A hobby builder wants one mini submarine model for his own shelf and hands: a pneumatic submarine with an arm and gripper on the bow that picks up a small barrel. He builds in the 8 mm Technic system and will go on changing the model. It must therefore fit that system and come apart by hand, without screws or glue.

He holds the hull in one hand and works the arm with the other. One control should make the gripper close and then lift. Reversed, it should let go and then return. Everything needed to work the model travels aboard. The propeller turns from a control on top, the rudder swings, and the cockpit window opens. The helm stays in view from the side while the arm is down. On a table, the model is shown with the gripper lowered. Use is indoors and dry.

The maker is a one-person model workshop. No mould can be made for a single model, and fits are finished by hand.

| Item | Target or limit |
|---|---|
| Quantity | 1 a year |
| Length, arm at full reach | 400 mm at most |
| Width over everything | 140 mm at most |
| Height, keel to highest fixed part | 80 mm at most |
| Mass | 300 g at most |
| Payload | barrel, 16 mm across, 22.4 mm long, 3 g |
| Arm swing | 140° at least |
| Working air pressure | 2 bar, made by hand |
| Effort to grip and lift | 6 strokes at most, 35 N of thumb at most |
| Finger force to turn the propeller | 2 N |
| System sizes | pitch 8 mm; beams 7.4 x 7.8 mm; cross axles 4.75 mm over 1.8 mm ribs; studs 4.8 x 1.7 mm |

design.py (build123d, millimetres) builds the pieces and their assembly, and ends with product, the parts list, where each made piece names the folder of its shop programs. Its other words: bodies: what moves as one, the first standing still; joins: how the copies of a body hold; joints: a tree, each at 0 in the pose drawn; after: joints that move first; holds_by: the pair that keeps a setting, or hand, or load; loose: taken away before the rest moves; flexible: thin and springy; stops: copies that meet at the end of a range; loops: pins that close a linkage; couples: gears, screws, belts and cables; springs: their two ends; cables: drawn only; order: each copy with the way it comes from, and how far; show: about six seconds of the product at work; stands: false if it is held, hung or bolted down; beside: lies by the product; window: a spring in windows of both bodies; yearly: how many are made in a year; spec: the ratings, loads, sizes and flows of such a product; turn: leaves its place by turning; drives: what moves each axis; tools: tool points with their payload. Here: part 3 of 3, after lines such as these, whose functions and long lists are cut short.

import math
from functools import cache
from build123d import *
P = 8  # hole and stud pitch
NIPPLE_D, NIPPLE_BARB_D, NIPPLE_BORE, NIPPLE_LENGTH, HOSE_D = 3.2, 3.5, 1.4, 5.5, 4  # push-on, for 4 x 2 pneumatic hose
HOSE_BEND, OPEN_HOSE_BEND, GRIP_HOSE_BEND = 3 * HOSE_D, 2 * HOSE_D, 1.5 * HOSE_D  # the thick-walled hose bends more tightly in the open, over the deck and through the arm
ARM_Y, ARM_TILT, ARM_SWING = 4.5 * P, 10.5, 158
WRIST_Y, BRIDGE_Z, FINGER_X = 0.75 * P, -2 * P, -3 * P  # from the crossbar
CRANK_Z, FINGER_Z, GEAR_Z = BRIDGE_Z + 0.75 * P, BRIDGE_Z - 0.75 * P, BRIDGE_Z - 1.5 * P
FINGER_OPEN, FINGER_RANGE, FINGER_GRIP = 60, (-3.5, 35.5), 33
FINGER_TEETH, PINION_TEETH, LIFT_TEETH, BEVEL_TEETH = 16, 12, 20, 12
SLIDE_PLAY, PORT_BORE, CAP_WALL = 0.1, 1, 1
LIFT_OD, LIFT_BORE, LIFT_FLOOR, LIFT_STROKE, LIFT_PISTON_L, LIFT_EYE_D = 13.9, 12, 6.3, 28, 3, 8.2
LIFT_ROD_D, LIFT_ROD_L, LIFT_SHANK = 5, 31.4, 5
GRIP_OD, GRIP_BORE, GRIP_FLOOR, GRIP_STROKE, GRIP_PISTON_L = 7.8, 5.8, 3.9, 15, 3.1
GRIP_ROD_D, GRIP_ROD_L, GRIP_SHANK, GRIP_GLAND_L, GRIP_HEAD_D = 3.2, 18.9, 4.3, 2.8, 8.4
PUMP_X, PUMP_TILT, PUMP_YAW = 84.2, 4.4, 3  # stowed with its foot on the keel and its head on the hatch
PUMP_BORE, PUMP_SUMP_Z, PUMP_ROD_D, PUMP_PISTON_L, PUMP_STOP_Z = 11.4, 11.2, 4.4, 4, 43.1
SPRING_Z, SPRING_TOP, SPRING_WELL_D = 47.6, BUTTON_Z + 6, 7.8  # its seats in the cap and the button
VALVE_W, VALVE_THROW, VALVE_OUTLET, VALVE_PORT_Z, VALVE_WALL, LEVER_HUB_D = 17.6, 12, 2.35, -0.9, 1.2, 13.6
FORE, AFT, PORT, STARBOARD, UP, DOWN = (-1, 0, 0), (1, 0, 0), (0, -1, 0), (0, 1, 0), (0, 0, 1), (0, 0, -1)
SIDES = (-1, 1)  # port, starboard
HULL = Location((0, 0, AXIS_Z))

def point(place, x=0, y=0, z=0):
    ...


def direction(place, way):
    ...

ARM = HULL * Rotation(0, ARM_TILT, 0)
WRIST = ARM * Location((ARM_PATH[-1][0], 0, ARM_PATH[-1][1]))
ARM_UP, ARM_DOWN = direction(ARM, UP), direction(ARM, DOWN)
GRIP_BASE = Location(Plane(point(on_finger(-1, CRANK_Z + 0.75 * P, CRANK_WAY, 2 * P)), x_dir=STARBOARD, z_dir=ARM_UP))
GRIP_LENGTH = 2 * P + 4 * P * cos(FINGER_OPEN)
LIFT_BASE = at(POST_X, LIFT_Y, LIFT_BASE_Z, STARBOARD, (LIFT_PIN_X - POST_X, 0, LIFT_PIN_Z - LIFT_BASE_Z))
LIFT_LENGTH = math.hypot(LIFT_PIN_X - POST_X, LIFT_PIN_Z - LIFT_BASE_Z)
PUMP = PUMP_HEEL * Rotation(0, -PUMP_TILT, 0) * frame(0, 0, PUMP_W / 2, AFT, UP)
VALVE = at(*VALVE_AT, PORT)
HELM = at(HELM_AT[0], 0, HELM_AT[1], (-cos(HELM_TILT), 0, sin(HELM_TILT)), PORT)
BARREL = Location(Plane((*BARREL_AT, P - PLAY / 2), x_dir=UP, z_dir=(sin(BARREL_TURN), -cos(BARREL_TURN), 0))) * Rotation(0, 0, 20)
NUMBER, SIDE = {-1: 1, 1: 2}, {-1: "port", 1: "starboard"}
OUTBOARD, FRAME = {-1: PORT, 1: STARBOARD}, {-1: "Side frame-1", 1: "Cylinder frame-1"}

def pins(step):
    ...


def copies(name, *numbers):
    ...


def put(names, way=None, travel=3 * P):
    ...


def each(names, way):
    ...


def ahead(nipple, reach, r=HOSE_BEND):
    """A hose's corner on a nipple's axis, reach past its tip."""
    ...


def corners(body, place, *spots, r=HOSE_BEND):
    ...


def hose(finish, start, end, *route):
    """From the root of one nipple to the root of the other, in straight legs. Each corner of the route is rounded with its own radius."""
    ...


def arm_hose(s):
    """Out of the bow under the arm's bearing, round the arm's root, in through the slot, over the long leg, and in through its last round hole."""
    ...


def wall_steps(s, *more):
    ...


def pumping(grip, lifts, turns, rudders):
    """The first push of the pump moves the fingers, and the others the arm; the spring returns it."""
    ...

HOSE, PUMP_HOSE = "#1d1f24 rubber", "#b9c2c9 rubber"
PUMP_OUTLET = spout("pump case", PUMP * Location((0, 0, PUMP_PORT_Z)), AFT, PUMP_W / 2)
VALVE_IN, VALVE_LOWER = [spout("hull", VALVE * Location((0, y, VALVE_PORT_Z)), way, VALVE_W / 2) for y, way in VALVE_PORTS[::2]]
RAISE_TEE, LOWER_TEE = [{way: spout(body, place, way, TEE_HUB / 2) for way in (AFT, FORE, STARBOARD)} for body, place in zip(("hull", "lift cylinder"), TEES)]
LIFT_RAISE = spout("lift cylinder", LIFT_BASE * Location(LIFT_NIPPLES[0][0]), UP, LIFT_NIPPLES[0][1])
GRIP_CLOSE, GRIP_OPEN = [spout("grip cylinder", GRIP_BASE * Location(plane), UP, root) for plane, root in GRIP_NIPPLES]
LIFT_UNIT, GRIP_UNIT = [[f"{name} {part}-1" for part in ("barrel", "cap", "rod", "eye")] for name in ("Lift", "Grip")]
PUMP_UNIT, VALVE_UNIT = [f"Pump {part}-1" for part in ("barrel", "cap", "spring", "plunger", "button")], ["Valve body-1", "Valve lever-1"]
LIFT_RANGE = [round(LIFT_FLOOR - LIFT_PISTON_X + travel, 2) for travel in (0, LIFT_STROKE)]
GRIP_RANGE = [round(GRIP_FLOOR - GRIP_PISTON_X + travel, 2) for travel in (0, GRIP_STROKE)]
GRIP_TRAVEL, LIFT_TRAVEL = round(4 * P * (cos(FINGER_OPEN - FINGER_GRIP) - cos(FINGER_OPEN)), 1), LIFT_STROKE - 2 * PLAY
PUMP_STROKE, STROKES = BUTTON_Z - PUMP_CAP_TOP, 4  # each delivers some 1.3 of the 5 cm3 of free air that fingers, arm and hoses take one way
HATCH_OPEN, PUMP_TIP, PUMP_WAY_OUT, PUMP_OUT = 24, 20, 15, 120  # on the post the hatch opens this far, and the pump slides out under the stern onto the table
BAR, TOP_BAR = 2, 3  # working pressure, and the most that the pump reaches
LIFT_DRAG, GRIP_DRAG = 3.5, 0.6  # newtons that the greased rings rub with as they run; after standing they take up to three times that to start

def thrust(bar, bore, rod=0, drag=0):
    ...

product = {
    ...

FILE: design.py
    "couples": [
        {"follows": "lift crank", "drive": "arm", "ratio": -PINION_TEETH / LIFT_TEETH, "between": ["Lift gear-1", "Arm pinion-1"]},
        {"follows": "starboard finger", "drive": "port finger", "ratio": 1, "between": ["Finger gear-2", "Finger gear-1"]},
        {"follows": "propeller", "drive": "knob", "ratio": -1, "between": ["Bevel gear-1", "Bevel gear-2"]},
    ],
    "loops": [
        {"between": ["lift rod", "lift crank"], "at": point(LIFT_BASE, LIFT_LENGTH), "axis": list(STARBOARD)},
        {"between": ["grip rod", "starboard finger"], "at": point(GRIP_BASE, GRIP_LENGTH), "axis": ARM_UP},
    ],
    "stops": [
        {"joint": "window", "at": 0, "between": ["Dome-1", "Plate 2x2-1"]},
        {"joint": "hatch", "at": 0, "between": ["Beam 9-2", *pins("hatch stop")]},
        *[{"joint": "lift rod", "at": end, "between": ["Lift rod-1", piece]} for end, piece in zip(LIFT_RANGE, ("Lift barrel-1", "Lift cap-1"))],
        *[{"joint": "grip rod", "at": end, "between": ["Grip rod-1", "Grip barrel-1"]} for end in GRIP_RANGE],
        *[{"joint": "valve", "at": s * VALVE_THROW, "between": ["Valve lever-1", "Valve body-1"]} for s in SIDES],
        {"joint": "pump", "at": 0, "between": ["Pump plunger-1", "Pump cap-1"]},
        {"joint": "pump", "at": PUMP_STROKE, "between": ["Pump button-1", "Pump cap-1"]},
    ],
    "drives": [
        {"joint": "lift rod", "by": ["Lift barrel-1", "Lift rod-1"], "rated": thrust(BAR, LIFT_BORE, LIFT_ROD_D, LIFT_DRAG), "peak": thrust(TOP_BAR, LIFT_BORE, drag=LIFT_DRAG), "speed": 8},
        {"joint": "grip rod", "by": ["Grip barrel-1", "Grip rod-1"], "rated": thrust(BAR, GRIP_BORE, GRIP_ROD_D, GRIP_DRAG), "peak": thrust(TOP_BAR, GRIP_BORE, drag=GRIP_DRAG), "speed": 30},
    ],
    "tools": [{"on": "Bridge-1", "at": point(WRIST, FINGER_X - 3 * P, 0, GEAR_Z), "payload_kg": 0.003}],
    "springs": [{"copy": "Pump spring-1", "from": ["pump case", point(PUMP, z=SPRING_Z)], "to": ["pump", point(PUMP, z=SPRING_TOP)]}],

    # There is no electric rail. The one supply is air at up to 3 bar: hand pump, grey hose, valve inlet.
    # Upper outlet, Tee-1: base of the grip cylinder (close) and base of the lift cylinder (raise).
    # Lower outlet, Tee-2: rod end of the grip cylinder (open) and rod end of the lift cylinder (lower).
    # The fingers run at 0.25 bar closing and 0.35 opening, the arm at 0.6 rising and 0.7 sinking, so the fingers move first both ways.
    # After standing they start at up to 0.7 and 1 bar, and the arm at 1.2 and 1.5: half of what the pump reaches. The idle line vents through the valve.
    # Two of the runs are pieces, because they carry the tees: Valve hose-1 from the upper outlet to Tee-1, and Lift hose-1 from Tee-2 to the lift's rod end
    "cables": [
        hose(PUMP_HOSE, PUMP_OUTLET, VALVE_IN, ahead(PUMP_OUTLET, 16), *corners("pump case", HULL, (93, -22, 23), (110.5, -14.5, -5), (146.5, -21.5, 8), (138.5, 5.5, -15)), ahead(VALVE_IN, 8)),
        hose(HOSE, VALVE_LOWER, LOWER_TEE[AFT], ahead(VALVE_LOWER, 12), ahead(LOWER_TEE[AFT], 4.5)),
        hose(HOSE, RAISE_TEE[STARBOARD], LIFT_RAISE, ahead(RAISE_TEE[STARBOARD], 9.5), *corners("lift cylinder", HULL, (48, -2.5, 9.5), (30, 1, 29.5), (59, 10, 32.5)), ahead(LIFT_RAISE, 6, OPEN_HOSE_BEND)),
        hose(HOSE, RAISE_TEE[FORE], GRIP_CLOSE, ahead(RAISE_TEE[FORE], 5), *corners("hull", HULL, (39.5, -17, -12.5)), *arm_hose(-1),
             *corners("arm", ARM, (-55.5, -26, -32.5), r=GRIP_HOSE_BEND), *corners("arm", ARM, (-66, -28.5, -39), (-88, -32.5, -38.5)), ahead(GRIP_CLOSE, 8.4, GRIP_HOSE_BEND)),
        hose(HOSE, LOWER_TEE[FORE], GRIP_OPEN, ahead(LOWER_TEE[FORE], 3), *arm_hose(1), *corners("arm", ARM, (-56, 26.5, -32.5), r=GRIP_HOSE_BEND),
             *corners("arm", ARM, (-64.5, 24, -26.5)), *corners("arm", ARM, (-87.5, 10.5, -25), r=OPEN_HOSE_BEND), ahead(GRIP_OPEN, 12.5, GRIP_HOSE_BEND)),
    ],
    # The five long hoses have no steps of their own. Each tee takes its two in the hand, and goes onto valve or lift cylinder with them; the valve takes the pump's hose on the bench.
    # The runs between the units are plugged while the frame is open, before Cylinder frame-1, and the pump before the starboard wall.
    # The arm's two hoses then hang out of the bow. Only their free ends are left for last: they are laced through the arm and pushed onto the grip cylinder
    "order": [
        {"group": "lift cylinder", "steps": [put(LIFT_UNIT), *each(["Lift hose-1", "Tee-2"], direction(LIFT_BASE, PORT))]},
        {"group": "valve", "steps": [put(VALVE_UNIT), *each(["Valve hose-1", "Tee-1"], FORE)]},
        {"group": "hatch", "steps": [put("Beam 9-3"), put(pins("hatch"), STARBOARD), put("Beam 9-2", PORT), put("Beam 9-4", STARBOARD)]},
        wall_steps(-1, put(pins("tower foot"), STARBOARD), put("Cross block-3", STARBOARD)),
        wall_steps(1),
        {"group": "boom", "steps": [
            put("Beam 9-5"), put(pins("bearers"), DOWN), put(copies("Beam 5", 3, 4), DOWN), put(pins("boom"), UP), put("Beam 13-1", UP),
            put("Axle 5-3", UP, 5 * P), put("Half bush-3", DOWN), put("Bevel gear-2", DOWN), put("Knob-1", UP)]},
        {"group": "foredeck", "steps": [put("Deck plate 1x4-1"), put("Tile 1x6-1", UP), put("Plate 1x2-1", DOWN), put("Deck strip-1", UP), put("Periscope-1", UP)]},
        {"group": "rudder", "steps": [put("Rudder tile-1"), *each(copies("Rudder clip", 1, 2, 3), PORT), put("Bar-1", UP, 5 * P), put(pins("rudder"), UP)]},
        {"group": "cockpit", "steps": [
            put("Cockpit wall-1"), *each(["Hinge plate-1", "Helm stand-1", "Plate 1x3-1", "Plate 2x2-1", "Console-1"], FORE), put("Control panel-1", UP, 2), put("Helm-1", direction(HELM, UP), P)]},
        {"group": "window", "steps": [put("Dome-1"), *[put(f"Window ring-{NUMBER[s]}", OUTBOARD[s], P) for s in SIDES]]},
        {"group": "gripper", "steps": [
            put("Bridge-1"), put("Axle 2-1", PORT), put("Wrist plate-1", PORT), put("Wrist plate-2", STARBOARD), put("Axle 10-2", PORT, 10 * P), put(["Axle 4-1", "Axle 3-3"], ARM_UP, 5 * P),
            put(copies("Finger crank", 1, 2), ARM_UP), put(copies("Finger", 1, 2), ARM_DOWN), put("Finger gear-1", ARM_DOWN), put("Finger gear-2", ARM_DOWN),
            put(copies("Axle 2", 2, 3), ARM_DOWN), put(copies("Pad", 1, 2), ARM_DOWN), put(pins("grip pivots"), ARM_UP), put(GRIP_UNIT, ARM_UP)]},
        {"group": "post", "steps": [put("Post brick-1"), put("Post brick-2", UP), put("Post top-1", UP)]},
        {"group": "barrel", "steps": [put("Barrel brick-1"), put("Barrel brick-2", direction(BARREL, UP)), put("Barrel lid-1", direction(BARREL, UP))]},
        # keel
        put("Beam 11-1"), put(pins("keel port"), PORT), put(pins("keel starboard"), STARBOARD), put(["Beam 3-1", "Beam 5-1", "Beam 5-2"], PORT), put("@valve", PORT),
        put(["Beam 9-1", "Beam 7-3", "Beam 2-1"], STARBOARD), put(pins("port studs"), PORT), put(pins("starboard studs"), STARBOARD), put(pins("upright"), PORT), put("Cross block-4", PORT),
        # lift
        {"group": "port frame", "steps": [put("Side frame-1"), put(pins("post"), STARBOARD), put("Deck bearer-1", STARBOARD), put("Beam 3-2", STARBOARD)]},
        put("@port frame", PORT), put(["Axle 10-1", "Axle 5-2"], PORT, 10 * P), put("Arm pinion-1", STARBOARD, 7 * P), put("Lift gear-1", STARBOARD, 5 * P),
        put(pins("lift pivots"), STARBOARD), put(copies("Half bush", 4, 5), STARBOARD, 5 * P), put("@lift cylinder", STARBOARD), put("Cylinder frame-1", STARBOARD, 4 * P),
        # walls, hatch and pump
        put("@port wall", PORT), put("@hatch", STARBOARD, 5 * P), put(PUMP_UNIT, STARBOARD), put("@starboard wall", STARBOARD),
        # stern
        {"group": "transom", "steps": [put("Beam 7-5"), put(pins("stern"), UP)]},
        {"group": "stern gear", "steps": [
            put("Stern block-1"), put(copies("Axle 3", 1, 2), AFT), put("Duct spacer-1", AFT), put(copies("Half bush", 1, 2), AFT), put("Duct-1", AFT), put("Gear bracket-1", FORE),
            put(pins("hatch stop"), DOWN), put("Bevel gear-1", UP), put("Axle 5-1", AFT, 6 * P), put("Propeller-1", AFT)]},
        put("@transom", DOWN), put("@stern gear", UP), put("Beam 7-4", UP), put(pins("boom seat"), UP), put("@boom", UP), put("@rudder", DOWN, 2 * P),
        # decks and tower
        put(pins("decks"), UP), put("@foredeck", UP), put(copies("Brick 2x3", 1, 2), UP), put(copies("Deck slope", 1, 2), UP), put(copies("Tile 2x2", 1, 2), UP),
        put(copies("Tower beam", 1, 2), UP), put(pins("tower"), UP), put([*copies("Beam 5", 5, 6), *copies("Beam 2", 2, 3)], UP),
        # bow and arm
        put(pins("bow"), FORE), put([*copies("Beam 3", 3, 4), *copies("Beam 2", 4, 5)], FORE), put([*copies("Lamp", 1, 2), *copies("Headlamp", 1, 2)], FORE), put("@cockpit", FORE), put("@window", FORE),
        put("Arm beam-1", PORT), put("@gripper", STARBOARD), put("Arm beam-2", STARBOARD), put("@post", DOWN), put("@barrel", UP),
    ],
    "show": [
        {"move": {"window": 90, "hatch": HATCH_OPEN, "pump case.turn": PUMP_TIP}, "seconds": 0.5},
        {"move": {"pump case.slide": 0.4 * PUMP_OUT}, "seconds": 0.2},
        {"move": {"pump case.slide": PUMP_OUT, "pump case.turn": PUMP_TILT, "window": 0, "valve": -VALVE_THROW}, "seconds": 0.4},
        *pumping(GRIP_TRAVEL, (1, 2, 3), (1, 2, 3, 4), (20, 40, 20, 0)),
        {"move": {"valve": VALVE_THROW}, "seconds": 0.2},
        *pumping(0, (2, 1, 0), (5, 6, 7, 8), (-20, -40, -20, 0)),
        {"move": {"pump case.slide": 0.4 * PUMP_OUT, "pump case.turn": PUMP_TIP, "valve": 0}, "seconds": 0.3},
        {"move": {"pump case.slide": 0}, "seconds": 0.2},
        {"move": {"pump case.turn": 0, "hatch": 0}, "seconds": 0.3},
    ],
    "stands": False,  # it is held while it is worked, and else lies on its keel; on the loose post it balances only with its arm down
    "beside": ["Barrel brick-1", "Barrel brick-2", "Barrel lid-1"],
    "spec": {
        "grams": 250,
        "work": [
            {"drive": "knob", "by": "finger", "out": "propeller", "travel": 360, "newtons": 2},
            {"drive": "pump", "by": "hand", "out": "pump", "travel": PUMP_STROKE, "newtons": thrust(BAR, PUMP_BORE)},
            {"drive": "lift rod", "by": "fluid", "out": "arm", "travel": ARM_SWING, "newtons": 50, "rated": thrust(BAR, LIFT_BORE, drag=LIFT_DRAG)},
            {"drive": "grip rod", "by": "fluid", "out": "port finger", "travel": FINGER_RANGE[1] - FINGER_RANGE[0], "newtons": 40, "rated": thrust(BAR, GRIP_BORE, drag=GRIP_DRAG)},
        ],
        "flows": [{"of": "air", "bar": BAR, "in": point(VALVE, VALVE_W / 2 + NIPPLE_LENGTH - 1, 0, VALVE_PORT_Z), "out": point(VALVE, 1 - VALVE_W / 2 - NIPPLE_LENGTH, s * VALVE_OUTLET, VALVE_PORT_Z),
                   "open": {"valve": -s * VALVE_THROW}, "shut": {"valve": 0}, "bore": PORT_BORE} for s in SIDES],
    },
}
